**Electronic home safe: product brief**

**Who and why**
- Householders who keep papers, cash and jewellery at home, and who carry the safe in and fix it down themselves.
- A small safe with a hinged front door, opened with a code keyed in on the front.

**Size and contents**
- At most 420 mm wide, 340 mm high and 350 mm deep, over everything that stands proud.
- At most 16 kg, so that one adult can carry it.
- A4 papers lie flat, on two levels; the upper level carries 100 N.

**Use**
- The door opens 110 degrees or more.
- It locks again without power.
- The owner can still open it when the cells are flat or the electronics have failed.
- One set of ordinary shop cells lasts a year at one opening a day. The safe warns of weak cells, and still opens then.
- The owner can change the code. Nobody can do so from outside, nor through an unused fixing hole.

**Strength and security**
- Locked, the door is held at least 10 mm behind the frame, also while a hand forces the outside control with 3.5 N m.
- A knock on the locked safe does not free the door.
- Hand tools find nothing outside to unscrew or cut that frees the door.
- The open door takes 150 N at its free edge, downward or against its end stop, without lasting damage.

**Fixing and surroundings**
- Fixes to a floor or a wall with M8 anchors.
- Dry rooms indoors. No fire, water or burglary class is asked for.

**Business**
- 20,000 a year.
- A low-priced product: cost weighs heavily.
- Processes and suppliers are open.

**Design reasoning**

**What the loads come to**

Three loads size the steel. The open door is the hardest: 150 N at its free edge, 300 mm from the hinge, works against an end stop that can only lie close to the hinge. The forced control gives 3.5 N m, which something small must resist. The upper level carries 100 N. The electrical side has a year of openings to pay for, so the current should do as little work as possible.

**A box that one person can carry**

The body is a single wall of 2 mm mild steel, 381 x 305 x 305 mm. It has about 0.6 m² of sheet at 15.7 kg/m², or 9.4 kg. The 4 mm door plate adds 2.7 kg, and the rest brings the safe to about 14 kg. A 3 mm body would add 4.7 kg and break the 16 kg limit.

Top, sides and all four corners are one folded wrap, with three sides of the front frame folded from its front edge. A closed wrap would leave the press brake's ram no way out, so the floor is a separate piece let in between two seams underneath. It brings the frame's sill. The back is a shallow pan whose flanges square the wrap. Floor and back have two 10 mm holes each for M8 anchors.

**A hinge behind the door**

Hinges outside are cheap and easy to hang, but their knuckles can be cut. Two upright pins therefore stand behind the door, 33.5 mm in from its right edge, and that edge swings into the box. The frame has no stop on that side, and the upper and lower stops end 16 mm short of the pivot. The door meets the jamb at about 134 degrees.

There the jamb bears 40 mm from the pivot: 150 N x 300/40 is about 1,130 N, and each pin sees (1,130 - 150)/2, or 490 N, if the hand pushes at mid-height. The pins are 6 mm, in 3 mm lugs. They are case-hardened, because a thin saw blade can reach them through the gap round the door and would cut plain steel. They drop in head up and take a clip below. The lower lugs carry the door on a washer; the upper ones stand 2 mm apart, to allow for the scatter of welding.

**The hand moves the bolts, the current only permits it**

A motor could throw the bolts, but then relocking needs power. Here a knob turns a crank of 16 mm radius through 60 degrees, and its pin draws a slide with three 20 mm bolts through 16 mm. Locked, they reach 14 mm behind the frame's stop flange.

A solenoid's plunger stands in the way of a tab on the slide. It overlaps the tab by 4.3 mm and clears it by 0.7 mm after its 5 mm stroke. Forcing the knob puts 3.5 N m / 15.2 mm = 230 N on the plunger's head. Its 8 mm stem then bends at 230 x 10.75 / 50 = 49 MPa. The plunger lies in the slide's plane, so the tab meets the crown of the round head and is not led round it.

A knock could still sink a sprung plunger. The tab therefore has a toe that slips 2 mm under the head when the knob is forced. The tab is then stopped only after 3 mm of bolt travel, which leaves 11 of the bolts' 14 mm behind the frame. Bolts 3.5 mm shorter would keep only 7.5 mm there.

An over-centre spring between crank pin and a fixed post holds the bolts at either end. The bolts clear the frame after 14 mm of travel, and the post stands where the spring's dead centre comes after 14.6 mm, so it cannot leave them half thrown behind the frame. With the post 8 mm nearer the bolts it could, as dead centre would come after 11.9 mm.

**Weak cells and dead cells**

Four AA cells give 6 V, and the 8 ohm coil takes 0.75 A. At 5 s an opening, a year needs 365 x 5 x 0.75 / 3,600 = 0.38 Ah. AAA cells hold less than half of what AA cells do, and their voltage sags more at 0.75 A.

Plunger and pole meet in a 45 degree cone, so a 5 mm stroke is a gap of only 5 x sin 22.5° = 1.9 mm across the faces. As weak cells sag under its current, the solenoid is specified to pull from 3.7 V, against about 0.65 N: the 0.7 N spring and some friction, less 0.15 N of plunger weight.

Contacts outside for a spare battery would serve for flat cells, but not for failed electronics. A bought cam lock therefore sits behind a snap-on cover. Its cam presses the same plunger down in the last 14 degrees of the key's turn.

**What lies in front of and behind the plate**

Every hole in the door lies under an ABS fascia, which is screwed on from inside. It holds twelve keys over a silicone contact mat, a board with three LEDs, and the knob. The ribbon's slot is the one sizeable opening left if the fascia is torn off; a 1.5 mm steel hat covers it from behind, so no straight tool reaches the control board. An ABS inner cover carries control board and cells. The button for changing the code sits in the battery bay, under the lid.

**Two levels**

A 1 mm steel shelf, 354 x 238 mm, rests on two angles. Its two 16 mm lips, if they carry 100 N at mid-span alone, see 100 x 329/4/85 = 96 MPa. For the angles I assume 25 N near each corner, on the angle's free edge 21 mm from its bend, shared by 20 mm of its length. In 1.5 mm sheet that gives 525/7.5 = 70 MPa. In 1 mm sheet, whose tighter bend lies 22 mm from the edge, it would be 165 MPa, above the 140 MPa at which this steel may yield.

**Making 20,000 a year**

Large panels are laser-cut and folded, with an inside radius of one thickness, then welded and powder-coated. Small flat pieces come from dies, which want round corners and play in their slots. Bolts and pins are cold-headed and plated; the hinge pins are case-hardened before plating, and baked after it so that they don't turn brittle. The shaft is turned. Plastic pieces are injection-moulded, with even walls and draft. Solenoid, lock, cells, holder, switch, LEDs and fasteners are bought.

**Order of assembly**

1. Weld floor, lugs, shelf angles and back to the wrap; coat; tilt in the felt mat and the shelf.
2. Weld lugs, bush and bolt guide to the door; coat; peen in the post.
3. Fit lock, shaft, crank and cam, then the filled fascia, ribbon guard and over-centre spring.
4. Feed the slide with its bolts through the guide, clip it on the post, and fit the solenoid.
5. Fit the loaded inner cover, cells, lid, keyhole cover and badge.
6. Hang the door, drop in both pins and clip them.

**Check against the brief**

- **Size:** met. 381 x 305 mm, and 313 mm deep, as the knob stands 8 mm proud; 420 x 340 mm and 350 mm are allowed.
- **Mass:** met, about 14 kg of the 16 kg allowed.
- **A4 on two levels:** met. The shelf is 354 x 238 mm. A stiff folder goes in tilted, as the open door leaves about 275 mm of width.
- **100 N on the shelf:** met by the sums above, for a spread load; to be confirmed on samples.
- **Door angle:** met, about 134 degrees where 110 are asked.
- **Relocking without power:** met. The returning tab frees the plunger, and its spring lifts it.
- **Opening with dead electronics:** met, by key.
- **A year on one set:** to be tested. The coil's share is 0.38 Ah; the sleeping circuit adds to it.
- **Weak cells:** to be tested. A red LED is there to warn, but the coil's pull from 3.7 V is so far only specified.
- **Code change:** to be tested. The battery lid covers the button, but leaves 2 mm open beside its latches, where a bent wire might pass. If one does, the unused anchor holes need plugs that can't be pushed out from outside, which the model doesn't have.
- **10 mm behind the frame:** met at rest, with 14 mm; not yet shown with the knob forced. It is then 14 - 3 = 11 mm as drawn, which leaves 1 mm for play in plunger, solenoid feet and hinge, and for the scatter of folding and welding. These have to be added up; if they come to more, the tab must stand closer to the plunger's head. Whether the over-centre spring holds the bolts drawn, with only 1.4 mm of the 16 mm left after its dead centre, is to be tested.
- **Knocks:** to be tested. With the knob forced, the toe holds the plunger. With the knob free, a hard knock can dip it for an instant, and only the over-centre spring keeps the bolts home. Anchoring the safe helps, but a hand that turns the knob in that instant could draw them. If a trial shows so, the plunger needs a counterweight, which isn't in the model yet.
- **Nothing to unscrew or cut from outside:** missed at the hinge. No screw or knuckle is outside, but beyond the ends of the stops a thin saw blade can pass through the 2 mm gap round the door and reach the 6 mm pins and their lugs. The pins are case-hardened, so that the blade slides off them, at the cost of a furnace run. The lugs are of mild steel, and the need stays missed until a trial shows that the blade can't cut them instead, or a shield covers them, which the model doesn't have. The key lock, behind its plastic cover, is only as good as the lock we buy; its specification must still ask for resistance to picking, forcing and pulling.
- **150 N on the open door:** to be tested. The weak spot is the frame's upper corner on the hinge side, where a slit for the brake is closed only by the mitre's weld. That weld must be full.
- **M8 anchors:** met, two in the floor and two in the back.
- **Dry rooms:** met, with coated or plated steel and no seal.
- **Volume:** not shown. The processes suit 20,000 a year, but the times for welding, coating and assembly have to be worked out.
- **Price:** not costed. Material, bought pieces, tools and labour have to be priced before release.

design.py (build123d, millimetres) builds the pieces and their assembly, and ends with product, the parts list, where each made piece names the folder of its shop programs. Its other words: bodies: what moves as one, the first standing still; joins: how the copies of a body hold; joints: a tree, each at 0 in the pose drawn; after: joints that move first; holds_by: the pair that keeps a setting, or hand, or load; stops: copies that meet at the end of a range; loops: pins that close a linkage; springs: their two ends; cables: drawn only; order: each copy with the way it comes from, and how far; show: about six seconds of the product at work; along: threaded on before the wire is fixed; bends: pressed aside as the other moves; carries: the load of its use; yearly: how many are made in a year; spec: the ratings, loads, sizes and flows of such a product; turn: leaves its place by turning. Part 1 of 2:

FILE: design.py
"""Electronic home safe with three bolts, a keypad and a key override."""
from math import acos, asin, atan2, cos, degrees, hypot, radians, sin, tan

from build123d import *


# Body: x across, y from the front face back, z up
WIDTH, DEPTH, HEIGHT = 381, 305, 305
SHEET = 2  # every bend has an inside radius of one thickness
EDGE = 2 * SHEET  # outside radius of the body's bends
BORDER, STOP_Y, STOP_W = 21, 14, 10  # front frame: face, depth of the door stop, width of the stop
SILL_STOP_Y = STOP_Y + 1  # the upper and lower stops stand back, so that the door shuts on the left one and can't bind at the hinge
RELIEF_Y, EAR = SILL_STOP_Y + EDGE, 1.5  # the corners are slit as deep as the frame, to clear the punch; ears narrow the slit, and the mitre's weld fills it
SEAM, BACK_LIP = 0.2, 14  # gap at a welded seam; the back's flanges, which lap the inside of the shell
ANCHOR_D, ANCHOR_X, ANCHOR_Y, ANCHOR_Z = 10, 140, 170, 230  # clearance for M8 anchors
SHELF_W, SHELF_Y, SHELF_D, SHELF_Z, SHELF_LIP, SHELF_T = 354, 62, 238, 160, 16, 1  # narrow enough to tilt out
RAIL_W, RAIL_H, RAIL_L, RAIL_T, RAIL_HOLE, RAIL_PITCH = 24, 18, 236, 1.5, 5, 180
MAT_W, MAT_D, MAT_T = 366, 258, 2  # it ends behind the sill and the hinge lug, so that it tilts in through the doorway

# Door and hinges
DOOR_T, GAP, AJAR = 4, 2, 31
DOOR_W, DOOR_H = WIDTH - 2 * (BORDER + GAP), HEIGHT - 2 * (BORDER + GAP)
DOOR_Y = STOP_Y - DOOR_T
PIVOT_X, PIVOT_Y, STOP_END = 134, 22, 118  # the hinge's axis, and where the door stop ends short of it
PLATE, LUG_LEG, LUG_END = 3, 24, 10  # lugs, bolt guide and crank have one thickness
LUG_W = 2 * (PIVOT_Y - SILL_STOP_Y + SHEET)
PIN_D, PIN_HOLE, PIN_HEAD, PIN_GROOVE, PIN_POINT = 6, 6.2, 10, 5, 1
PIN_GRIP = 2 * (PLATE + GAP)  # head to groove: the clip still goes on where welding has left the upper lugs twice their gap apart
WASHER_T = 1.6  # carries the door on the lower lug; the upper lugs stand a door gap apart, for the scatter of welding
CLIP_T = {5: 0.7, 7: 0.9}  # DIN 6799, by the groove's diameter
BADGE_W, BADGE_H, BADGE_T, BADGE_AT = 58, 20, 0.8, (133, 111)

# On the door: x to the right and y up from its middle, z out of its front face
FASCIA_AT = (-29, 14)
BOLT_Y, BOLT_Z, BOLT_PITCH, BOLT_D, BOLT_L, BOLT_TIP = 8.5, -17.5, 51, 20, 31.5, -173.5
BOLT_CHAMFER, STUD_CHAMFER = 1.5, 0.5
TENON_D, GUIDE_HOLE, GUIDE_H, GUIDE_L, TAP_COLLAR = 10, 21, 28, 134, 1
CRANK_R, SWING, CRANK_Z, STUD_D, STUD_TENON, STUD_L = 16, 60, -23, 8, 6, 10
STROKE = 2 * CRANK_R * sin(radians(SWING / 2))
SHAFT_D, SHAFT_FLATS, COLLAR_D, COLLAR_T, SHAFT_NOSE, SHAFT_SHORT = 9.9, 7, 14, 2, 9, 0.3  # the tail ends short, so that its screw clamps the crank
BUSH_D, BUSH_SEAT, BUSH_BORE, END_PLAY = 16, 14, 10, 0.4
BUSH_L = -CRANK_Z - PLATE - END_PLAY
SLIDE_T, SLIDE_Z, SLIDE_H, SLOT_W, DRIVER_HOLE = 2, -29.5, 126, 8.3, 9
POST_AT, POST_FOOT, POST_D, POST_NECK, POST_GRIP, POST_GROOVE = (-68, 54), 15, 12, 2.5, 4.2, 7  # the crank points at the post when the bolts have just cleared the frame
TOGGLE_WIRE, TOGGLE_R, TOGGLE_PITCH, TOGGLE_LEG, TOGGLE_Z, EYE_WRAP, PRELOAD = 1.4, 5, 1.5, 26, -24.3, 300, 22  # over-centre spring between crank pin and post
SOLENOID_AT, SOLENOID_FEET = (-53, -8), 36  # middle of the frame's top
PLUNGER_Z = SLIDE_Z - SLIDE_T / 2  # in the slide's plane, so that a forced tab can't ride round the plunger's head
HEAD_D, HEAD_T, SPRING_L, PULL = 20, 1.5, 10, 5  # plunger
POLE_L, POLE_ANGLE, VOLTS, COIL_OHMS = 13, 45, 6, 8  # plunger and stop meet in a cone, which pulls across the whole gap on weak cells
OVERLAP, TAB_GAP, TOE_L, TOE_GAP = 4.3, 1, 2, 0.5  # the slide's tab beside the plunger, and its toe, which goes under the head
LOCK_D, LOCK_FLATS, LOCK_L, LOCK_SQUARE = 19, 16, 23, 7  # cam lock for a 19 x 16 hole
CAM_T, CAM_R, CAM_TIP, CAM_REST = 2, 22, 4, 135

# Fascia, from its own middle
WALL = 2
FASCIA_L, FASCIA_H, BAND_Y, END_STEP = 204, 102, 22, 4
CROWN_Z, CROWN_R, WAIST_Z, FLOOR_Z = 15, 360, 12.5, 11
KNOB_X, RING_D, RING_Z, WELL_D, WELL_Z = -57, 56, 16, 48, COLLAR_T + WALL + 0.7
KNOB_D, KNOB_Z, GRIP_Z, GRIP_W, GRIP_R = 47, 10, 18, 11, 38
SOCKET, HUB_WALL = (COLLAR_D + 0.3, SHAFT_FLATS + 0.3), 2.5  # inside the knob
RECESS_X, RECESS_H, RECESS_BLEND, BULGE_X = (17, 76), 78, 3, 85
PANEL_R, PANEL_H, PANEL_T, WINDOW_W, COLLAR_Z = 38, 38, 2.3, 26, 2.8  # keyhole cover
NAIL_NOTCH, SCOOP_L = (6, 12, 2.6), 5.5  # half of it is sunk under the cover's left edge, and a scoop leads down to it
KEY_X, KEY_PITCH, KEY_W, KEY_H, KEY_Z, KEY_TRAVEL = 44, (17, 14.8), 10.5, 9, 14.5, 1.4
LED_X, LED_PITCH, LED_Z = 74, 10, 7.6
BOARD_T, KEY_BOARD_Z, KEY_BOARD = 1.6, 2.6, (60, 65)
KEY_BOARD_AT, RIBBON_Y = (4, 3.5), 32  # from the middle of the keys
DOME_H, PILL_Z = 4.2, 1.3  # a key presses its dome 0.4 at rest, and makes contact 0.5 before its stop
PILL_D, PILL_T, AIR_WAY = 4, 0.5, (1.5, 0.3)  # carbon pills, and the grooves that vent the domes
FASCIA_SCREWS = [(x, y) for x in (-88, 88) for y in (-38, 38)]

# Inner cover, in the door's x, y and z
COVER_X, COVER_H, COVER_D = (-154, 88), 157, 41  # wide enough to pass the fascia's screws when it is fitted over the bolts
COVER_SCREW, RESET_AT, RESET_TRAVEL, VENT_AT, VENT_PITCH = (67, 19), (58, -47), 1.5, (64, 48), 5
BAY_AT, BAY, BAY_D = (29, -27.5), (90, 69), 16.6  # holds the cells and the reset button, so that the lid guards it; passes the solenoid when the cover is fitted over the bolts
BATTERY_AT, HOLDER, CELL_PITCH = (19, BAY_AT[1]), (58, 63, 15), 15
CONTROL_AT, CONTROL, CONTROL_HOLES, BOSS_H = (13, 52), (70, 50), (62, 42), 8
RIBBON_PLUG, BATTERY_PLUG, COIL_PLUG, RESET_PLUG, PLUG_PITCH = (0, 19), (8, -20), (-18, -20), (19, -20), 2  # on the control board
BATTERY_WAYS, COIL_WAYS, RESET_WAYS = 2, 3, 4  # each plug has its own size, with its wires in the outer ways
LEG_W, LEG_T, BARB, BARB_RAMP, CREST, BARB_L = 7, 1, 0.5, 30, 1.1, 2.5  # the keyhole cover's snap legs
LID_T, LID_PLAY, LID_CATCH, RIB_T, RIB_H = 1.5, 0.3, 3, 1.1, 3  # battery lid
LATCH_W, LATCH_T, LATCH_GAP, LATCH_D, LEDGE, LEDGE_PLAY, TAB_H = 10, 1.2, 2.6, 10, 0.9, 0.6, 5  # its latches
RIBBON_SLOT, CLAMP, WIRE_D = (32, 10), (38, 12, 2), 1.2  # grommet's hole; cable clamp's base
TUNNEL, GUARD_T, GUARD_W, GUARD_SCREWS = (42, 38, 6), 1.5, 72, 60  # steel guard over that hole

KEYS = [(KEY_PITCH[0] * c, KEY_PITCH[1] * r) for r in (1.5, 0.5, -0.5, -1.5) for c in (-1, 0, 1)]
KEY_SCREWS = [(KEY_PITCH[0] * c, KEY_PITCH[1] * r) for r in (1, -1) for c in (-0.5, 0.5)]
LEDS = [(LED_X - KEY_X, LED_PITCH * r) for r in (1, 0, -1)]
CONTROL_SCREWS = [(CONTROL_HOLES[0] * c, CONTROL_HOLES[1] * r) for r in (0.5, -0.5) for c in (-0.5, 0.5)]
KEY_LEGS = [(s * (KEY_W / 2 - 0.2), s * (KEY_H / 2 - 0.2)) for s in (-1, 1)]
HOLDER_SCREWS = [(0, -CELL_PITCH), (0, CELL_PITCH)]
LEAD_WINDOW = (BATTERY_AT[0] + HOLDER[0] / 2, BATTERY_AT[1] + 1.5 * CELL_PITCH)
SHAFT_AT, KEYS_AT = (FASCIA_AT[0] + KNOB_X, FASCIA_AT[1]), (FASCIA_AT[0] + KEY_X, FASCIA_AT[1])
RIBBON_AT = (KEYS_AT[0], KEYS_AT[1] + RIBBON_Y)
RIBBON_CLAMP, COIL_CLAMP = (RIBBON_AT[0], 32), (-32, -55)
GUARD_FEET = [(RIBBON_AT[0] + s * GUARD_SCREWS / 2, RIBBON_AT[1]) for s in (-1, 1)]
STUD_AT = (SHAFT_AT[0] - STROKE / 2, SHAFT_AT[1] + CRANK_R * cos(radians(SWING / 2)))
FOOT_SCREWS = [(SOLENOID_AT[0] + s * SOLENOID_FEET / 2, SOLENOID_AT[1] - 12) for s in (-1, 1)]
HEAD_Y = SOLENOID_AT[1] + SPRING_L + HEAD_T
KEY_TURN = 180 + degrees(asin((FASCIA_AT[1] - HEAD_Y + PULL - CAM_TIP) / CAM_R)) - CAM_REST  # the plunger bottoms before the lock's own stop at 90
SLIDE_X, COVER_Z, LID_EDGE = BOLT_TIP + BOLT_L, -DOOR_T - COVER_D, BAY[0] / 2 - LID_PLAY
BAY_Z = COVER_Z + BAY_D
EYES = [(d + TOGGLE_WIRE + 0.3) / 2 for d in (STUD_D, POST_D)]
GUIDE_X = COVER_X[0] + WALL + GUIDE_H * tan(radians(0.5))
UP = (Align.CENTER, Align.CENTER, Align.MIN)
DOWN = (Align.CENTER, Align.CENTER, Align.MAX)


def folded(middle, length, thick=SHEET):
    """A strip along x, bent along the given middle line (y, z)."""
    with BuildPart() as strip:
        with BuildSketch(Plane.YZ):
            with BuildLine():
                FilletPolyline(*middle, radius=1.5 * thick)
            trace(line_width=thick)
        extrude(amount=length / 2, both=True)
    return strip.part


def turned(*profile):
    """A solid about z from its half section (radius, z)."""
    with BuildPart() as solid:
        with BuildSketch(Plane.XZ):
            Polygon(*profile, align=None)
        revolve(axis=Axis.Z)
    return solid.part


def double_d(diameter, flats):
    with BuildSketch() as outline:
        Circle(diameter / 2)
        Rectangle(flats, diameter + 1, mode=Mode.INTERSECT)
    return outline.sketch


def boss(diameter, height):
    """A moulded boss that stands on z = 0 and narrows by its draft."""
    return turned((0, 0), (diameter / 2 + height * tan(radians(1)), 0), (diameter / 2, height), (0, height))


def frame(half, reveal, y, more=0):
    """One side of the front frame on a wall on z = 0: its mitred face, and the reveal that turns in beside the door toward a stop at depth y. Its bend runs on by more to close the corner."""
    mitre = BORDER - EDGE
    with BuildPart() as part:
        with Locations((0, EDGE)):
            Box(2 * (half - EDGE + EAR), RELIEF_Y - EDGE, SHEET, align=(Align.CENTER, Align.MIN, Align.MIN))
        with BuildSketch(Plane.YZ):
            with Locations((EDGE, EDGE)):
                Circle(EDGE)
                Circle(SHEET, mode=Mode.SUBTRACT)
            Rectangle(EDGE, EDGE, align=Align.MIN, mode=Mode.INTERSECT)
        extrude(amount=half - EDGE + more, both=True)
        with BuildSketch(Plane.XZ):
            Polygon((EDGE - half, EDGE), (half - EDGE, EDGE), (half - mitre, mitre), (mitre - half, mitre), align=None)
        extrude(amount=-SHEET)
        add(folded([(SHEET / 2, mitre - 1), (SHEET / 2, BORDER - SHEET / 2), (y - SHEET, BORDER - SHEET / 2)], 2 * reveal))
    return part.part


def door_stop(left, right, y, outline):
    """The stop flange at depth y behind a reveal from x = left to right, with the given outline (x, z)."""
    with BuildPart() as part:
        with Locations(((left + right) / 2, 0)):
            add(folded([(y - SHEET - 1, BORDER - SHEET / 2), (y + SHEET / 2, BORDER - SHEET / 2), (y + SHEET / 2, BORDER + SHEET + 1)], right - left))
        with Locations((0, y, BORDER + SHEET)):
            Box(WIDTH, EDGE * 2, 2, align=UP, mode=Mode.SUBTRACT)
        with BuildSketch(Plane.XZ.offset(-y)):
            Polygon(*outline, align=None)
        extrude(amount=-SHEET)
    return part.part


def sill():
    """The frame's lower or upper side. Its stop ends short of the hinge, where the door swings in."""
    x, root, tip = WIDTH / 2 - SEAM, BORDER + SHEET, BORDER + STOP_W
    with BuildPart() as part:
        add(frame(x, x - BORDER + EDGE, SILL_STOP_Y, EAR))
        add(door_stop(BORDER - x, STOP_END, SILL_STOP_Y, [(root - x, root), (STOP_END, root), (STOP_END, tip), (tip - x, tip)]))
    return part.part


def make_shell():  # the brake's ram needs the wrap open, so the floor is let in between two seams underneath
    """Top, sides and all four corners from one sheet, with three sides of the front frame."""
    x, z = WIDTH / 2, HEIGHT / 2 - SEAM
    side, top, root, tip = x - SHEET / 2, HEIGHT - SHEET / 2, BORDER + SHEET, BORDER + STOP_W
    with BuildPart() as shell:
        with Locations(Pos(0, (RELIEF_Y + DEPTH) / 2) * Rot(0, 0, 90)):
            add(folded([(BORDER - x, SHEET / 2), (-side, SHEET / 2), (-side, top), (side, top), (side, SHEET / 2), (x - BORDER, SHEET / 2)], DEPTH - RELIEF_Y))
        mirror(sill(), Plane.XY.offset(HEIGHT / 2))
        with Locations(Plane((-x, 0, HEIGHT / 2), (0, 0, -1), (1, 0, 0))):
            add(frame(z, z - BORDER, STOP_Y))
            add(door_stop(root - z, z - root, STOP_Y, [(root - z, root), (z - root, root), (z - tip, tip), (tip - z, tip)]))
        with Locations(Plane((x, 0, HEIGHT / 2), (0, 0, 1), (-1, 0, 0))):
            add(frame(z, z - BORDER, STOP_Y))
    return shell.part


def make_floor():
    """Slides in from the front until its ears meet the shell's lower corners."""
    with BuildPart() as floor:
        add(sill())
        with Locations((0, RELIEF_Y)):
            Box(WIDTH - 2 * (BORDER + SEAM), DEPTH - RELIEF_Y, SHEET, align=(Align.CENTER, Align.MIN, Align.MIN))
        with Locations((-ANCHOR_X, ANCHOR_Y), (ANCHOR_X, ANCHOR_Y)):
            Hole(ANCHOR_D / 2)
    return floor.part


def make_back():
    """A shallow pan that is pushed into the shell from behind; its flanges square the shell, and hold the floor level with it."""
    x, y = WIDTH / 2 - SHEET - SEAM, HEIGHT / 2 - SHEET - SEAM
    with BuildPart() as back:
        for turn, half, length in ((0, y - SHEET / 2, x), (90, x - SHEET / 2, y)):
            with Locations(Rot(0, 0, turn)):
                add(folded([(-half, BACK_LIP), (-half, SHEET / 2), (half, SHEET / 2), (half, BACK_LIP)], 2 * (length - EDGE - SEAM)))
        with Locations((0, ANCHOR_Z - HEIGHT / 2)), GridLocations(2 * ANCHOR_X, 0, 2, 1):
            Hole(ANCHOR_D / 2)
    return back.part


def make_body_lug():
    """Hinge bracket from the side wall to the pivot, which is its origin; its front edge lies along the reveal."""
    reach = WIDTH / 2 - SHEET - PIVOT_X - PLATE / 2
    with BuildPart() as lug:
        with Locations(Rot(0, 0, -90)):
            add(folded([(-LUG_END, -PLATE / 2), (reach, -PLATE / 2), (reach, LUG_LEG - PLATE)], LUG_W, PLATE))
        Hole(PIN_HOLE / 2)
    return lug.part


def make_door_lug():
    """Stands on the back of the door, with the pivot as its origin."""
    with BuildPart() as lug:
        with BuildSketch():
            Circle(LUG_W / 2)
            Rectangle(LUG_W, LUG_W / 2, align=(Align.CENTER, Align.MAX))
            with Locations((0, STOP_Y - PIVOT_Y)):
                Rectangle(LUG_W, LUG_W, align=(Align.CENTER, Align.MAX), mode=Mode.SUBTRACT)
            Circle(PIN_HOLE / 2, mode=Mode.SUBTRACT)
        extrude(amount=PLATE)
    return lug.part


def clip_end(diameter, groove, z, point=0.4):
    """Half section of a pin's end from its DIN 6799 groove at z."""
    r, top = diameter / 2, z + CLIP_T[groove] + 0.1
    return [(r, z), (groove / 2, z), (groove / 2, top), (r, top), (r, top + 1.1), (r - point, top + 1.1 + point), (0, top + 1.1 + point)]


def hinge_pin_section():
    return [(0, -2), (PIN_HEAD / 2 - 0.4, -2), (PIN_HEAD / 2, -1.6), (PIN_HEAD / 2, 0), (PIN_D / 2, 0), *clip_end(PIN_D, PIN_GROOVE, PIN_GRIP, PIN_POINT)]


def make_hinge_pin():
    """Drops through both lugs head up, so that its weight keeps it in, and takes a clip underneath. Case-hardened against a saw blade."""
    return turned(*hinge_pin_section())


def make_shelf_rail():
    """An angle on the side wall; the holes locate it in the die and in the welding jig."""
    with BuildPart() as rail:
        add(folded([(RAIL_T / 2, -RAIL_H), (RAIL_T / 2, -RAIL_T / 2), (RAIL_W, -RAIL_T / 2)], RAIL_L, RAIL_T))
        with Locations((0, RAIL_W / 2)), GridLocations(RAIL_PITCH, 0, 2, 1):
            Hole(RAIL_HOLE / 2)
    return rail.part


def make_shelf():
    """Its lips hang between the rails, and keep it in the middle."""
    y, z = (SHELF_D - SHELF_T) / 2, -SHELF_T / 2
    with BuildPart() as shelf:
        add(folded([(-y, -SHELF_LIP), (-y, z), (y, z), (y, -SHELF_LIP)], WIDTH - 2 * (SHEET + RAIL_W + 1), SHELF_T))
        with BuildSketch():
            RectangleRounded(SHELF_W, SHELF_D - 6 * SHELF_T, 3)
        extrude(amount=-SHELF_T)
    return shelf.part


def make_floor_mat():
    with BuildPart() as mat:
        with BuildSketch():
            RectangleRounded(MAT_W, MAT_D, 5)
        extrude(amount=MAT_T)
    return mat.part


def make_door():  # all its holes lie under the fascia
    with BuildPart() as door:
        with BuildSketch():
            RectangleRounded(DOOR_W, DOOR_H, 2)
            with Locations(FASCIA_AT):
                add(double_d(LOCK_D + 0.2, LOCK_FLATS + 0.2), mode=Mode.SUBTRACT)
                with Locations(*FASCIA_SCREWS):
                    Circle(4.5 / 2, mode=Mode.SUBTRACT)  # with room to centre the fascia on the knob
            with Locations(SHAFT_AT):
                Circle(BUSH_SEAT / 2 + 0.1, mode=Mode.SUBTRACT)
            with Locations(POST_AT):
                Circle(STUD_D / 2 + 0.15, mode=Mode.SUBTRACT)
            with Locations(RIBBON_AT):
                SlotOverall(*RIBBON_SLOT, mode=Mode.SUBTRACT)
            with Locations(*FOOT_SCREWS, *GUARD_FEET, COVER_SCREW):
                Circle(4 / 2, mode=Mode.SUBTRACT)  # M4
        extrude(amount=-DOOR_T)
    return door.part


def make_badge():
    with BuildPart() as badge:
        with BuildSketch():
            RectangleRounded(BADGE_W, BADGE_H, 1)
        extrude(amount=BADGE_T)
    return badge.part


def make_bolt_guide():
    """Stands on the door along y = 0. Drawn collars make the cover's two threads one diameter long."""
    with BuildPart() as guide:
        with BuildSketch() as outline:
            Rectangle(GUIDE_L, GUIDE_H, align=(Align.CENTER, Align.MIN))
            fillet(outline.vertices().group_by(Axis.Y)[-1], 5)
            with Locations((0, -BOLT_Z - DOOR_T)):
                with GridLocations(BOLT_PITCH, 0, 3, 1):
                    Circle(GUIDE_HOLE / 2, mode=Mode.SUBTRACT)
        extrude(amount=PLATE)
        with Locations((0, -BOLT_Z - DOOR_T)), GridLocations(BOLT_PITCH, 0, 2, 1):
            Cylinder((4 + PLATE) / 2, PLATE + TAP_COLLAR, align=UP)
            Hole(4 / 2)  # M4
    return guide.part


def guide_post_section():
    """From the door's back face on z = 0: the foot, a neck for the toggle spring's eye, and the spigot for the slide."""
    seat = -SLIDE_Z - DOOR_T
    return [(POST_FOOT / 2, 0), (POST_FOOT / 2, seat - POST_NECK), (POST_D / 2, seat - POST_NECK), (POST_D / 2, seat), (STUD_D / 2, seat), *clip_end(STUD_D, POST_GROOVE, seat + POST_GRIP)]


def make_guide_post():
    """Plated, and peened over the front of the coated door."""
    r, head = STUD_D / 2, -DOOR_T - 1.5
    return turned((0, head), (r + 1.5, head), (r + 1.5, -DOOR_T), (r, -DOOR_T), (r, 0), *guide_post_section())


def make_ribbon_guard():
    """A hat section over the ribbon's hole, so that no straight tool reaches the board or the coil's leads."""
    side, foot, roof = (TUNNEL[0] + GUARD_T) / 2, GUARD_T / 2, TUNNEL[2] + GUARD_T / 2
    with BuildPart() as guard:
        add(folded([(-GUARD_W / 2, foot), (-side, foot), (-side, roof), (side, roof), (side, foot), (GUARD_W / 2, foot)], TUNNEL[1], GUARD_T))
        with GridLocations(0, GUARD_SCREWS, 1, 2):
            Hole(4.5 / 2)
    return guard.part

def make_shaft_bush():
    """Its seat fills the door's hole from the front face on z = 0."""
    return turned((BUSH_BORE / 2, 0), (BUSH_SEAT / 2, 0), (BUSH_SEAT / 2, DOOR_T), (BUSH_D / 2, DOOR_T), (BUSH_D / 2, BUSH_L), (BUSH_BORE / 2, BUSH_L))

def make_shaft():
    """The knob drives the flats of the nose, which is as wide as the collar; flats at the tail drive the crank."""
    r, collar, nose, tail = SHAFT_D / 2, COLLAR_D / 2, COLLAR_T + SHAFT_NOSE, CRANK_Z + SHAFT_SHORT
    with BuildPart() as shaft:
        add(turned((0, tail), (r - 0.3, tail), (r, tail + 0.3), (r, 0), (collar, 0), (collar, nose - 0.5), (collar - 0.5, nose), (0, nose)))
        for z, align in ((COLLAR_T, UP), (CRANK_Z + PLATE, DOWN)):
            with Locations((0, 0, z)), GridLocations(SHAFT_FLATS + r, 0, 2, 1):
                Box(r, COLLAR_D, SHAFT_NOSE, align=align, mode=Mode.SUBTRACT)
        add(turned((0, tail), (2, tail), (2, tail + 9), (1.65, tail + 9), (1.65, tail + 12), (0, tail + 13)), mode=Mode.SUBTRACT)  # M4
    return shaft.part


def lever(hub, tip, length):
    """Outline round two circles, at the origin and along x."""
    turn = acos((hub - tip) / length)
    with BuildSketch() as outline:
        Circle(hub)
        with Locations((length, 0)):
            Circle(tip)
        c, s = cos(turn), sin(turn)
        Polygon((hub * c, -hub * s), (length + tip * c, -tip * s), (length + tip * c, tip * s), (hub * c, hub * s), align=None)
    return outline.sketch


def make_crank():
    with BuildPart() as crank:
        with BuildSketch():
            add(lever(10, 8, CRANK_R))
            add(double_d(SHAFT_D + 0.1, SHAFT_FLATS + 0.1), rotation=90 - SWING / 2, mode=Mode.SUBTRACT)
            with Locations((CRANK_R, 0)):
                Circle(STUD_TENON / 2 + 0.05, mode=Mode.SUBTRACT)
        extrude(amount=PLATE)
    return crank.part


def peened(diameter, length, chamfer_size, tenon, grip):
    """A round pin below z = 0, with its tenon through grip and spread into a head."""
    r, t = diameter / 2, tenon / 2
    return turned((0, -length), (r - chamfer_size, -length), (r, chamfer_size - length), (r, 0), (t, 0), (t, grip), (t + 1.2, grip), (t + 1.2, grip + 1.5), (0, grip + 1.5))


def make_crank_pin():
    return peened(STUD_D, STUD_L, STUD_CHAMFER, STUD_TENON, PLATE)


def make_bolt():
    return peened(BOLT_D, BOLT_L, BOLT_CHAMFER, TENON_D, SLIDE_T)


def toggle_path():
    """The toggle spring's centre line: eye round the crank pin, leg, coil, leg, eye round the post."""
    pin, post = Vector(STUD_AT), Vector(POST_AT)
    span, (near, far) = (post - pin).length, (hypot(TOGGLE_LEG, TOGGLE_R + eye) for eye in EYES)
    coil = pin + (post - pin).rotate(Axis.Z, degrees(acos((span**2 + near**2 - far**2) / (2 * span * near)))) * near / span
    out = degrees(atan2((coil - pin).Y, (coil - pin).X) + atan2(TOGGLE_R + EYES[0], TOGGLE_LEG))
    back = degrees(atan2((post - coil).Y, (post - coil).X) - atan2(TOGGLE_R + EYES[1], TOGGLE_LEG))
    height = TOGGLE_PITCH * (2 + (out - back) % 360 / 360)
    first = Pos(*STUD_AT, TOGGLE_Z) * CenterArc((0, 0), EYES[0], out - 90 - EYE_WRAP, EYE_WRAP)
    turns = Pos(coil.X, coil.Y, TOGGLE_Z) * Rot(0, 0, out + 90) * Rot(180, 0, 0) * Helix(TOGGLE_PITCH, height, TOGGLE_R)
    last = Pos(*POST_AT, TOGGLE_Z - height) * CenterArc((0, 0), EYES[1], back - 90, EYE_WRAP)
    return first, Line(first @ 1, turns @ 0), turns, Line(turns @ 1, last @ 0), last


def make_toggle_spring():
    """Presses crank pin and post apart, and so drives the crank from its dead centre to either end."""
    path = Wire([curve.edge() for curve in toggle_path()])
    with BuildPart() as spring:
        with BuildSketch(Plane(path @ 0, z_dir=path % 0)):
            Circle(TOGGLE_WIRE / 2)
        sweep(path=path, transition=Transition.TRANSFORMED)
    return spring.part


def make_slide():
    """Carries the bolts on its flange. Its lower corner is the tab that the plunger blocks; pressed by the knob, the tab's toe lies under the plunger's head, so that no knock can sink it."""
    low, high, root = BOLT_Y - SLIDE_H / 2, BOLT_Y + SLIDE_H / 2, SLIDE_X + 16
    toe_x, toe_y, tab_y = SOLENOID_AT[0] - HEAD_D / 2 - TAB_GAP, HEAD_Y - HEAD_T - TOE_GAP, HEAD_Y - OVERLAP
    tab_x, end, top = toe_x - TOE_L, POST_AT[0] + 18, POST_AT[1] + 11
    with BuildPart() as slide:
        with BuildSketch(Plane.XY.offset(SLIDE_Z)) as plate:
            Polygon((root - 8, low), (root, low), (root, tab_y - 14), (root + 14, tab_y), (toe_x, tab_y), (toe_x, toe_y), (tab_x, toe_y),
                    (tab_x, tab_y + 20), (end, tab_y + 28), (end, top), (root + 14, top), (root, high), (root - 8, high), align=None)
            toe = [v for v in plate.vertices() if v.X > tab_x - 1 and v.Y < HEAD_Y]
            fillet([v for v in plate.vertices().filter_by_position(Axis.X, root, end) if v not in toe], 3)
            fillet([v for v in plate.vertices() if v.X > tab_x - 1 and v.Y < HEAD_Y], 0.5)
            with Locations(FASCIA_AT), Locations(FASCIA_SCREWS[1]):
                Circle(DRIVER_HOLE / 2, mode=Mode.SUBTRACT)  # lets a screwdriver through to the fascia's screw
            with Locations((POST_AT[0] - STROKE / 2, POST_AT[1])):
                SlotOverall(STROKE + STUD_D, SLOT_W, mode=Mode.SUBTRACT)
            with Locations((STUD_AT[0], (STUD_AT[1] + SHAFT_AT[1] + CRANK_R) / 2)):
                SlotOverall(STUD_D + 4, SLOT_W, rotation=90, mode=Mode.SUBTRACT)
        extrude(amount=-SLIDE_T)
        with BuildSketch(Plane.XZ.offset(-BOLT_Y)) as side:
            x, z, rim = SLIDE_X + SLIDE_T, SLIDE_Z - SLIDE_T, BOLT_Z + BOLT_D / 2
            Polygon((SLIDE_X, z), (root - 8, z), (root - 8, SLIDE_Z), (x, SLIDE_Z), (x, rim), (SLIDE_X, rim), align=None)
            fillet(side.vertices().sort_by_distance((x, SLIDE_Z))[0], SLIDE_T)
            fillet(side.vertices().sort_by_distance((SLIDE_X, z))[0], 2 * SLIDE_T)
        extrude(amount=SLIDE_H / 2, both=True)
        with BuildSketch(Plane.YZ.offset(SLIDE_X)):
            with Locations((BOLT_Y, BOLT_Z)), GridLocations(BOLT_PITCH, 0, 3, 1):
                Circle(TENON_D / 2 + 0.1)
        extrude(amount=SLIDE_T, mode=Mode.SUBTRACT)
    return slide.part


def make_cam():
    with BuildPart() as cam:
        with BuildSketch():
            add(lever(8.5, CAM_TIP, CAM_R))
            RectangleRounded(LOCK_SQUARE + 0.1, LOCK_SQUARE + 0.1, 1, rotation=-CAM_REST, mode=Mode.SUBTRACT)  # the lock's tail rests square to its flats
        extrude(amount=-CAM_T)
    return cam.part


def panel_outline(grow=0):
    """The keyhole cover, hollowed on the left round the knob."""
    with BuildSketch() as outline:
        with Locations((RECESS_X[0] - 0.2 + grow, 0)):
            Rectangle(RECESS_X[0] - KNOB_X - PANEL_R / 2, PANEL_H + 2 * grow, align=(Align.MAX, Align.CENTER))
        with Locations((KNOB_X, 0)):
            Circle(PANEL_R - grow, mode=Mode.SUBTRACT)
    return outline.sketch


def fascia_form(inset):
    """The fascia as a solid, inset from its outer face: two crowned bands, the waist between them, the key recess."""
    x, y, band = FASCIA_L / 2 - inset, FASCIA_H / 2 - inset, BAND_Y + inset
    with BuildPart() as form:
        with BuildSketch() as bands:
            Polygon((-x, band), (x, band), (x - END_STEP, y), (END_STEP - x, y), align=None)
        extrude(amount=CROWN_Z, taper=4)
        with Locations((0, 0, CROWN_Z - CROWN_R)):
            Cylinder(CROWN_R - inset, 2 * FASCIA_L, rotation=(0, 90, 0), mode=Mode.INTERSECT)
        if not inset:
            fillet([e for e in form.edges() if e.center().Z > 1], 1.2)
        mirror(about=Plane.XZ)
        with BuildPart(mode=Mode.PRIVATE) as waist:
            radius = (BAND_Y**2 + END_STEP**2) / (2 * END_STEP)
            with BuildSketch():
                SlotOverall(2 * x, 2 * (radius - inset))
            extrude(amount=WAIST_Z - inset, taper=4)
            if not inset:
                fillet(waist.edges().group_by(Axis.Z)[-1], 2)
            Box(2 * FASCIA_L, 2 * (band + 3), 2 * RING_Z, mode=Mode.INTERSECT)
        add(waist.part)
        left, right, half = RECESS_X[0] - inset, RECESS_X[1] + inset, RECESS_H / 2 + inset
        with BuildSketch(Plane.XY.offset(FLOOR_Z - inset)) as recess:
            with BuildLine():
                Polyline((right + 2, BAND_Y - 2), (right, half), (left, half), (left, -half), (right, -half), (right + 2, 2 - BAND_Y))
                ThreePointArc((right + 2, 2 - BAND_Y), (BULGE_X + inset, 0), (right + 2, BAND_Y - 2))
            make_face()
            fillet([v for v in recess.vertices() if abs(v.Y) > BAND_Y], RECESS_BLEND + 1 + inset)
        hollow = extrude(amount=RING_Z - FLOOR_Z + inset, taper=-15, mode=Mode.PRIVATE)
        add(hollow.fillet(RECESS_BLEND + inset, hollow.edges().group_by(Axis.Z)[0]), mode=Mode.SUBTRACT)
        with BuildSketch(Plane.XY.offset(FLOOR_Z - inset)):
            add(panel_outline(0.2 + inset))
            with Locations((RECESS_X[0], 0)):
                Rectangle(2 * RECESS_BLEND, PANEL_H + 0.4 + 2 * inset)
        extrude(amount=WAIST_Z - FLOOR_Z, mode=Mode.SUBTRACT)
        with BuildSketch(Plane.XZ.shift_origin((KNOB_X + PANEL_R, 0, FLOOR_Z - inset))):  # scoop for a fingernail
            Polygon((0, 0), (0, WAIST_Z - FLOOR_Z), (-SCOOP_L, WAIST_Z - FLOOR_Z), align=None)
        extrude(amount=NAIL_NOTCH[1] / 2 + inset, both=True, mode=Mode.SUBTRACT)
    return form.part


def make_fascia():
    back, ring, well = FLOOR_Z - WALL, RING_D / 2, WELL_D / 2
    with BuildPart() as fascia:
        add(fascia_form(0))
        add(fascia_form(WALL), mode=Mode.SUBTRACT)
        with Locations((KNOB_X, 0)):
            add(turned((0, back), (ring + 3, back), (ring + 2, WAIST_Z - 1), (ring - 0.5, RING_Z - 2), (0, RING_Z - 2)), mode=Mode.SUBTRACT)
        with BuildSketch(Plane.XZ.shift_origin((KNOB_X, 0, 0))):  # ring round the knob, and the sleeve that traps it
            with BuildLine():
                Polyline((ring + 4, WAIST_Z - 0.2), (ring + 4, WAIST_Z - 1), (ring + 2, WAIST_Z - 1), (ring - 0.5, RING_Z - 2), (well + 2.2, RING_Z - 2), (well + 1.8, WELL_Z), (0, WELL_Z), (0, RING_Z), (ring, RING_Z))
                RadiusArc((ring, RING_Z), (ring + 4, WAIST_Z - 0.2), -7)
            make_face()
        revolve(axis=Axis((KNOB_X, 0, 0), (0, 0, 1)))
        with Locations((KNOB_X, 0)):
            add(turned((0, 0), (well, 0), (well, WELL_Z), (well + 0.1, KNOB_Z), (well + 1, RING_Z - 0.4), (well + 1.4, RING_Z), (0, RING_Z)), mode=Mode.SUBTRACT)
        with BuildSketch():  # collar round the keyhole, which props the fascia's middle on the door
            Rectangle(WINDOW_W + 2.8, PANEL_H + 3)
        extrude(amount=back, taper=-1)
        Box(LEG_W + 4, PANEL_H + 6, COLLAR_Z, align=UP, mode=Mode.SUBTRACT)  # the keyhole cover snaps into these notches
        with BuildSketch():
            Rectangle(WINDOW_W, PANEL_H + 0.2)
        extrude(amount=FLOOR_Z, taper=-0.5, mode=Mode.SUBTRACT)
        with Locations(*FASCIA_SCREWS):
            add(boss(7, WAIST_Z).moved(Pos(0, 0, WAIST_Z) * Rot(180, 0, 0)))
            Cone(2.85 / 2, 2.65 / 2, FLOOR_Z, align=UP, mode=Mode.SUBTRACT)
        with Locations((KEY_X, 0)):
            with Locations(*KEY_SCREWS):
                add(boss(4.6, back - KEY_BOARD_Z - BOARD_T).moved(Pos(0, 0, back) * Rot(180, 0, 0)))
                Cylinder(1.8 / 2, back + 0.7, align=UP, mode=Mode.SUBTRACT)
            with Locations(*LEDS):
                Cylinder(3.3 / 2, RING_Z, align=UP, mode=Mode.SUBTRACT)
        with BuildSketch(Plane.XY.offset(back)):
            with Locations((KEY_X, 0)), Locations(*KEYS):
                RectangleRounded(KEY_W + 0.5, KEY_H + 0.5, 1.2)
        extrude(amount=WALL, mode=Mode.SUBTRACT)
    return fascia.part


def knob_form(inset):
    """The knob as a solid, inset from its outer face: a dished disc with an arched grip."""
    r, foot, half, crest = KNOB_D / 2 - inset, COLLAR_T, GRIP_W / 2 - inset, GRIP_R - inset
    with BuildPart() as form:
        with BuildSketch(Plane.XY.offset(GRIP_Z - GRIP_R)) as section:
            Polygon((-half - 4, 0), (half + 4, 0), (half, crest), (-half, crest), align=None)
            fillet(section.vertices().group_by(Axis.Y)[-1], 3.5 - inset)
        revolve(axis=Axis((0, 0, GRIP_Z - GRIP_R), (1, 0, 0)))
        add(turned((0, foot), (r - 0.5, foot), (r - 1, GRIP_Z + 1), (0, GRIP_Z + 1)), mode=Mode.INTERSECT)
        with BuildSketch(Plane.XZ):
            with BuildLine():
                Polyline((0, KNOB_Z - inset - 1.5), (0, foot), (r + 0.2, foot), (r, KNOB_Z - inset), (r - 1.5, KNOB_Z - inset))
                TangentArc((0, KNOB_Z - inset - 1.5), (r - 1.5, KNOB_Z - inset), tangent=(1, 0))
            make_face()
        revolve(axis=Axis.Z)
    return form.part


def make_knob():
    with BuildPart() as room:
        add(knob_form(WALL))
        with BuildSketch(Plane.XY.offset(COLLAR_T)):
            add(double_d(*(size + 2 * HUB_WALL for size in SOCKET)))
        extrude(amount=GRIP_Z, taper=-0.6, mode=Mode.SUBTRACT)
    with BuildPart() as knob:
        add(knob_form(0))
        with Locations((0, 0, COLLAR_T)):
            Cylinder(WELL_D / 2 + 2, WALL, align=UP)  # flange behind the fascia's sleeve
        add(room.part, mode=Mode.SUBTRACT)
        with BuildSketch():
            add(double_d(*SOCKET))
        extrude(amount=GRIP_Z - 3, taper=0.6, mode=Mode.SUBTRACT)
    return knob.part


def snap_leg(edge, catch):
    """A leg down from z = 0 with its outer face on y = edge; its barb has a ramp each way, so that it can be prised off."""
    with BuildPart() as leg:
        with BuildSketch(Plane.YZ):
            face = edge + 0.1
            Polygon((edge - LEG_T - 0.1, 0), (face - LEG_T, -catch - BARB_L), (face, -catch - BARB_L), (face + BARB, -catch - CREST), (face + BARB, -catch - BARB / tan(radians(BARB_RAMP))), (face, -catch), (edge, 0), align=None)
        extrude(amount=LEG_W / 2, both=True)
        with BuildSketch():
            Rectangle(LEG_W, 4 * edge)
        extrude(amount=-catch - BARB_L, taper=1, mode=Mode.INTERSECT)
    return leg.part


def make_keyhole_cover():
    with BuildPart() as cover:
        with BuildSketch():
            add(panel_outline())
        extrude(amount=PANEL_T)
        fillet(cover.edges().filter_by(Axis.Z), 1)
        chamfer(cover.edges().group_by(Axis.Z)[-1], 0.5)
        with Locations((KNOB_X + PANEL_R, 0)):
            Box(*NAIL_NOTCH, mode=Mode.SUBTRACT)
        with PolarLocations(0, 2):
            add(snap_leg(PANEL_H / 2, FLOOR_Z - COLLAR_Z))
    return cover.part


def make_button():
    """Its flange lies under z = 0, behind the fascia; the peg inside presses a dome of the contact mat."""
    height = KEY_Z - FLOOR_Z + WALL
    with BuildPart() as button:
        with BuildSketch():
            RectangleRounded(KEY_W, KEY_H, 1)
        extrude(amount=height, taper=1)
        fillet(button.edges().group_by(Axis.Z)[-1], 0.6)
        with BuildSketch():
            RectangleRounded(KEY_W + 2, KEY_H + 2, 1.5)
        extrude(amount=-1)
        with BuildSketch(Plane.XY.offset(-1)):
            Rectangle(KEY_W - 2.6, KEY_H - 2.6)
        extrude(amount=height - 0.5, taper=1, mode=Mode.SUBTRACT)
        add(boss(2.6, height).moved(Pos(0, 0, height - 1) * Rot(180, 0, 0)))
        with Locations((0, 0, -1)), Locations(*KEY_LEGS):  # legs that end the travel on the board
            Cylinder(0.7, FLOOR_Z - WALL - 1 - KEY_BOARD_Z - BOARD_T - KEY_TRAVEL, align=DOWN)
    return button.part


def make_contact_mat():
    """Twelve domes whose webs return the keys. A carbon pill is moulded onto the peg in each, and bridges a comb on the board."""
    with BuildPart() as mat:
        with BuildSketch():
            RectangleRounded(3 * KEY_PITCH[0] - 1.5, 4 * KEY_PITCH[1] - 1, 1.5)
            with Locations(*KEY_SCREWS):
                Circle(2.5, mode=Mode.SUBTRACT)
            with Locations(*KEYS), Locations(*KEY_LEGS):
                Circle(1.3, mode=Mode.SUBTRACT)
        extrude(amount=1)
        with Locations(*KEYS):
            add(turned((0, 1), (5, 1), (3, 3), (2.8, DOME_H), (0, DOME_H)))
            add(turned((0, 0), (4.3, 0), (4.2, 1), (2.9, 2.3), (2.1, 2.3), (PILL_D / 2, PILL_Z + PILL_T), (0, PILL_Z + PILL_T)), mode=Mode.SUBTRACT)
        with GridLocations(0, KEY_PITCH[1], 1, 4):
            Box(3 * KEY_PITCH[0], *AIR_WAY, align=UP, mode=Mode.SUBTRACT)
    return mat.part


def make_key_board():
    with BuildPart() as board:
        with BuildSketch():
            with Locations(KEY_BOARD_AT):
                RectangleRounded(*KEY_BOARD, 2)
            with Locations(*KEY_SCREWS):
                Circle(2.4 / 2, mode=Mode.SUBTRACT)
            with Locations(*LEDS), GridLocations(0, 2.54, 1, 2):
                Circle(0.9 / 2, mode=Mode.SUBTRACT)
        extrude(amount=BOARD_T)
    return board.part


def make_control_board():
    with BuildPart() as board:
        with BuildSketch():
            RectangleRounded(*CONTROL, 2)
            with Locations(*CONTROL_SCREWS):
                Circle(3.2 / 2, mode=Mode.SUBTRACT)
        extrude(amount=BOARD_T)
    return board.part


def cover_form(inset):
    """The inner cover as a solid, inset from its outer face. The wall at the bolts has the least draft, to lie on the guide."""
    with BuildPart() as form:
        for depth in (0, COVER_D - inset):
            left, side = inset + depth * tan(radians(0.5)), inset + depth * tan(radians(1.5))
            with BuildSketch(Plane.XY.offset(-DOOR_T - depth)):
                with Locations((COVER_X[0] + left, BOLT_Y)):
                    Rectangle(COVER_X[1] - COVER_X[0] - left - side, COVER_H - 2 * side, align=(Align.MIN, Align.CENTER))
        loft(ruled=True)
        fillet([e for e in form.edges() if e.center().Z < -DOOR_T - 1], 3 - inset)
        with BuildSketch(Plane.XY.offset(COVER_Z)):  # battery bay
            with Locations(BAY_AT):
                RectangleRounded(BAY[0] + 2 * inset, BAY[1] + 2 * inset, 1 + inset)
        extrude(amount=BAY_D + inset, taper=1, mode=Mode.SUBTRACT)
        with Locations((*COVER_SCREW, COVER_Z)):  # well for the third screw
            add(boss(10 + 2 * inset, COVER_D - WALL + inset), mode=Mode.SUBTRACT)
    return form.part


def lid_windows():
    """The openings in the bay's walls that the lid's latches catch in."""
    with BuildPart() as windows:
        with BuildSketch(Plane.XY.offset(COVER_Z + LID_CATCH)):
            with Locations(BAY_AT), GridLocations(BAY[0] + 2, 0, 2, 1):
                Rectangle(4, LATCH_W + 2)
        extrude(amount=BAY_D, taper=-3)
    return windows.part


def make_inner_cover():
    with BuildPart() as cover:
        add(cover_form(0))
        add(cover_form(WALL), mode=Mode.SUBTRACT)
        add(lid_windows(), mode=Mode.SUBTRACT)
        for at, places, z, height in ((CONTROL_AT, CONTROL_SCREWS, COVER_Z + WALL, BOSS_H), (BATTERY_AT, HOLDER_SCREWS, BAY_Z + WALL, BOSS_H - 1)):
            with Locations((*at, z)), Locations(*places):
                add(boss(6, height))
        with Locations((*CONTROL_AT, COVER_Z + WALL - 0.6)), Locations(*CONTROL_SCREWS):
            Cylinder(2.3 / 2, BOSS_H + 1, align=UP, mode=Mode.SUBTRACT)
        with Locations((*BATTERY_AT, BAY_Z)):
            with Locations(*HOLDER_SCREWS):
                Cylinder(2.3 / 2, BOSS_H + WALL, align=UP, mode=Mode.SUBTRACT)
        with BuildSketch():
            with Locations(COVER_SCREW):
                SlotOverall(6.5, 4.5)  # takes up the scatter of the welded guide
            with Locations(LEAD_WINDOW):
                RectangleRounded(6, 8, 1)  # passes the battery's plug
        extrude(amount=COVER_Z, mode=Mode.SUBTRACT)
        with Locations(RESET_AT):
            Hole(7.2 / 2)
        with BuildSketch(Plane.XY.offset(COVER_Z)):  # slots for the buzzer's sound
            with Locations(VENT_AT), GridLocations(0, VENT_PITCH, 1, 5):
                SlotOverall(24, 2.5)
        extrude(amount=WALL, mode=Mode.SUBTRACT)
        with BuildSketch(Plane.YZ.offset(COVER_X[0])):
            with Locations((BOLT_Y, BOLT_Z)):
                with GridLocations(BOLT_PITCH, 0, 3, 1):
                    Circle(BOLT_D / 2 + 1)
                with GridLocations(BOLT_PITCH, 0, 2, 1):
                    Circle(4.5 / 2)
        extrude(amount=2 * WALL, mode=Mode.SUBTRACT)
    return cover.part


def latch_width():
    """The room between a latch's two side faces, drafted both ways from z = 0."""
    with BuildPart() as room:
        with BuildSketch():
            Rectangle(LATCH_W, 2 * BAY[0])
        extrude(amount=LATCH_D, both=True, taper=1)
    return room.part

def make_battery_lid():
    """Lies on the back of the cover, where two ribs centre it in the bay. Two hairpin latches catch with square ledges; pinching their tabs lets them go, and the plate's edge stops the tabs."""
    outer, inner = LID_EDGE - LATCH_T, LID_EDGE - LATCH_T - LATCH_GAP
    ledge, foot, root, rib = -LID_CATCH - LEDGE_PLAY, LATCH_T - LATCH_D, inner - LATCH_T, BAY[1] / 2 - LID_PLAY
    with BuildPart() as lid:
        with BuildSketch(Plane.YZ):
            Polygon((root - 0.1, 0), (root, 1 - LATCH_D), (root + 1, -LATCH_D), (LID_EDGE - 1.1, -LATCH_D), (LID_EDGE - 0.1, 1 - LATCH_D), (LID_EDGE, ledge - 3),
                    (LID_EDGE + LEDGE, ledge - 0.5), (LID_EDGE + LEDGE, ledge), (LID_EDGE, ledge), (LID_EDGE - 0.1, TAB_H), (outer + 0.1, TAB_H),
                    (outer - 0.1, foot + 0.5), (outer - 0.6, foot), (inner + 0.6, foot), (inner + 0.1, foot + 0.5), (inner, 0), align=None)
        extrude(amount=LATCH_W, both=True)
        mirror(about=Plane.XZ)
        add(latch_width(), mode=Mode.INTERSECT)
        with BuildSketch(Plane.XZ):
            Polygon((rib - RIB_T, 0), (rib - RIB_T + 0.05, -RIB_H), (rib - 0.55, -RIB_H), (rib - 0.05, -RIB_H / 2), (rib, 0), align=None)
            mirror(about=Plane.YZ)
        extrude(amount=LID_EDGE - 1, both=True)
        with BuildSketch():
            RectangleRounded(BAY[1] + 6, BAY[0] + 6, 3)
            with GridLocations(0, 2 * inner + 10, 1, 2):
                Rectangle(LATCH_W + 4, 10, mode=Mode.SUBTRACT)
        extrude(amount=LID_T)
    return lid.part


def make_screw(diameter, length, head, height):
    with BuildPart() as screw:
        add(turned((0, -length), (diameter / 2, -length), (diameter / 2, 0), (head / 2, 0), (head / 2, 0.45 * height), (0.3 * head, height), (0, height)))
        with Locations((0, 0, height)), PolarLocations(0, 2, angular_range=180):
            Box(head / 2, head / 9, height, mode=Mode.SUBTRACT)
    return screw.part


def make_washer(bore, outside, thick):
    return turned((bore / 2, 0), (outside / 2, 0), (outside / 2, thick), (bore / 2, thick))


def make_clip(groove, outside):
    with BuildPart() as clip:
        add(make_washer(groove, outside, CLIP_T[groove]))
        Box(outside, 0.8 * groove, 2, align=(Align.MIN, Align.CENTER, Align.CENTER), mode=Mode.SUBTRACT)
    return clip.part


def pole(radius, drop=0):
    """A point (radius, z) of the plunger's cone, or of the stop's, which lies lower by drop."""
    return radius, -POLE_L - drop - (4 - radius) / tan(radians(POLE_ANGLE / 2))


def make_solenoid():
    """Frame, coil and feet; the plunger's axis is y."""
    with BuildPart() as solenoid:
        with Locations((0, -15, PLUNGER_Z)):
            Box(22, 30, 20)
            Box(24, 24, 24, mode=Mode.SUBTRACT)
            Cylinder(9, 24, rotation=(90, 0, 0))
        for side in (0, 180):
            with Locations(Pos(0, -15) * Rot(0, 0, side + 90)):
                add(folded([(10.75, PLUNGER_Z - 10), (10.75, -DOOR_T - 0.75), (SOLENOID_FEET / 2 + 5, -DOOR_T - 0.75)], 30, 1.5))
        with Locations(*[(x - SOLENOID_AT[0], y - SOLENOID_AT[1]) for x, y in FOOT_SCREWS]):
            Hole(4.5 / 2)
        with Locations(Pos(0, 0, PLUNGER_Z) * Rot(-90, 0, 0)):
            add(turned((0, 0), (4.1, 0), pole(4.1, PULL), pole(1.6, PULL), (1.6, -30), (0, -30)), mode=Mode.SUBTRACT)
    return solenoid.part


def make_plunger():
    """Soft iron; the tail pin that keeps it in the frame is brass, and carries no flux past the gap."""
    top = SPRING_L + HEAD_T
    return turned((0, -31), (3.5, -31), (3.5, -30), (1.5, -30), pole(1.5), pole(4), (4, SPRING_L), (HEAD_D / 2, SPRING_L), (HEAD_D / 2, top), (0, top))


def make_lock_body():
    with BuildPart() as lock:
        with BuildSketch():
            add(double_d(LOCK_D, LOCK_FLATS))
        extrude(amount=0.2 - LOCK_L)
        Cone(11, 10, 3, align=UP)
        add(turned((0, -LOCK_L), (6.05, -LOCK_L), (6.05, 1), (7.05, 1), (7.05, 3), (0, 3)), mode=Mode.SUBTRACT)
    return lock.part


def make_lock_barrel():
    with BuildPart() as barrel:
        add(turned((0, -LOCK_L), (6, -LOCK_L), (6, 1), (7, 1), (7, 3), (0, 3)))
        with BuildSketch(Plane.XY.offset(-LOCK_L)):
            RectangleRounded(LOCK_SQUARE, LOCK_SQUARE, 1)
        extrude(amount=0.2 - CAM_T)
        with Locations((0, 0, -LOCK_L - CAM_T)):
            Cylinder(2, 8, align=UP, mode=Mode.SUBTRACT)  # M4
        Box(2, 7, 24, mode=Mode.SUBTRACT)  # keyway
    return barrel.part


def make_nut(thread, flats, thick):
    with BuildPart() as nut:
        with BuildSketch():
            RegularPolygon(flats / 2, 6, major_radius=False, rotation=30)
            Circle(thread / 2, mode=Mode.SUBTRACT)
        extrude(amount=-thick)
    return nut.part


CELL_L, CELL_D = 50.3, 14.3  # IEC LR6 (AA)


def make_cell():
    return turned((0, 0), (CELL_D / 2, 0), (CELL_D / 2, CELL_L - 1.2), (2.5, CELL_L - 1.2), (2.5, CELL_L), (0, CELL_L))


def make_battery_holder():
    """A tray with a contact at each end of each cell."""
    with BuildPart() as holder:
        Box(*HOLDER, align=UP)
        with Locations((0, 0, 1.5)):
            with GridLocations(0, CELL_PITCH, 1, 4):
                Box(HOLDER[0] - 3, CELL_D + 0.3, HOLDER[2], align=UP, mode=Mode.SUBTRACT)
            Box(10, 3 * CELL_PITCH, HOLDER[2], align=UP, mode=Mode.SUBTRACT)
        with Locations((0, 0, 1.5 + CELL_D / 2)), GridLocations(CELL_L + 3, CELL_PITCH, 2, 4):
            Cylinder(3, 3, rotation=(0, 90, 0))
        with Locations(*HOLDER_SCREWS):
            Hole(3.2 / 2)
    return holder.part


def make_carbon_pill():
    return Cylinder(PILL_D / 2, PILL_T, align=UP)


def make_led():
    with BuildPart() as led:
        add(turned((0, 0), (1.9, 0), (1.9, 1), (1.5, 1), (1.5, 5.2), (0, 5.2)))
        fillet(led.edges().group_by(Axis.Z)[-1], 1.4)
        with GridLocations(0, 2.54, 1, 2):
            Box(0.5, 0.5, LED_Z - KEY_BOARD_Z + 1, align=DOWN)
    return led.part


def make_grommet():
    """Its small lip is pushed through the door from behind; its bore passes the ribbon's plug."""
    with BuildPart() as grommet:
        for z, grow, thick in ((1.5, 2, 1.5), (0, 0, DOOR_T), (-DOOR_T, 4, 1.5)):
            with BuildSketch(Plane.XY.offset(z)):
                SlotOverall(*(size + grow for size in RIBBON_SLOT))
                SlotOverall(*(size - 4 for size in RIBBON_SLOT), mode=Mode.SUBTRACT)
            extrude(amount=-thick)
    return grommet.part


def make_cable_clamp():
    """A base, and an arm that grips the wires against it."""
    with BuildPart() as clamp:
        Box(*CLAMP[:2], 2 * CLAMP[2] + WIRE_D, align=UP)
        with Locations((CLAMP[2], 0, CLAMP[2])):
            Box(*CLAMP[:2], WIRE_D, align=UP, mode=Mode.SUBTRACT)
    return clamp.part


def make_reset_switch():
    with BuildPart() as switch:
        add(turned((0, -10), (4.75, -10), (4.75, 0), (3.5, 0), (3.5, 5), (2.05, 5), (2.05, -RESET_TRAVEL), (0, -RESET_TRAVEL)))
        with Locations((0, 0, -10)), GridLocations(4, 0, 2, 1):
            Box(0.6, 2, 4, align=DOWN)
    return switch.part


def make_reset_button():
    return turned((0, 0), (2, 0), (2, 8), (0, 8))


# Places
SWUNG = Pos(PIVOT_X, PIVOT_Y) * Rot(0, 0, AJAR)
DOOR = SWUNG * Pos(-PIVOT_X, DOOR_Y - PIVOT_Y, HEIGHT / 2) * Rot(90, 0, 0)
FLIP = Rot(180, 0, 0)


def on_door(at, z=0):
    return DOOR * Pos(*at, z)


if __name__ == "__main__":
    fascia, keys = on_door(FASCIA_AT), on_door(KEYS_AT)
    bay = on_door(BATTERY_AT, BAY_Z) * FLIP
    solenoid = on_door(SOLENOID_AT, PLUNGER_Z) * Rot(-90, 0, 0)
    pins = [SWUNG * Pos(0, 0, z + PLATE) * FLIP for z in (HEIGHT - BORDER, BORDER + WASHER_T)]
    body_lug, door_lug, rail, bolt, button = make_body_lug(), make_door_lug(), make_shelf_rail(), make_bolt(), make_button()
    hinge_pin, hinge_clip = make_hinge_pin(), make_clip(PIN_GROOVE, 11)
    m4_washer, pill, clamp = make_washer(4.3, 12, 1), make_carbon_pill(), make_cable_clamp()
    m4x6, m4x8, cell, led = make_screw(4, 6, 8, 3.1), make_screw(4, 8, 8, 3.1), make_cell(), make_led()
    fascia_screw, board_screw, key_screw = make_screw(3.5, 13, 6.6, 2.9), make_screw(2.9, 9.5, 5.5, 2.4), make_screw(2.2, 6.5, 4.2, 1.8)
    assembly = Compound(children=[
        Location() * make_shell(),  # Shell-1
        Location() * make_floor(),  # Floor-1
        Pos(0, DEPTH, HEIGHT / 2) * Rot(90, 0, 0) * make_back(),  # Back-1
        Pos(PIVOT_X, PIVOT_Y, BORDER) * body_lug,  # Body lug-1
        Pos(PIVOT_X, PIVOT_Y, HEIGHT - BORDER) * FLIP * body_lug,  # Body lug-2
        *[Pos(s * (WIDTH / 2 - SHEET), DEPTH - BACK_LIP - SHEET - RAIL_L / 2, SHELF_Z - SHELF_T) * Rot(0, 0, s * 90) * rail for s in (-1, 1)],  # Shelf rail
        Pos(0, SHELF_Y + SHELF_D / 2, SHELF_Z) * make_shelf(),  # Shelf-1
        Pos(0, DEPTH - BACK_LIP - 1 - MAT_D / 2, SHEET) * make_floor_mat(),  # Floor mat-1
        DOOR * make_door(),  # Door-1
        SWUNG * Pos(0, 0, BORDER + WASHER_T) * door_lug,  # Door lug-1
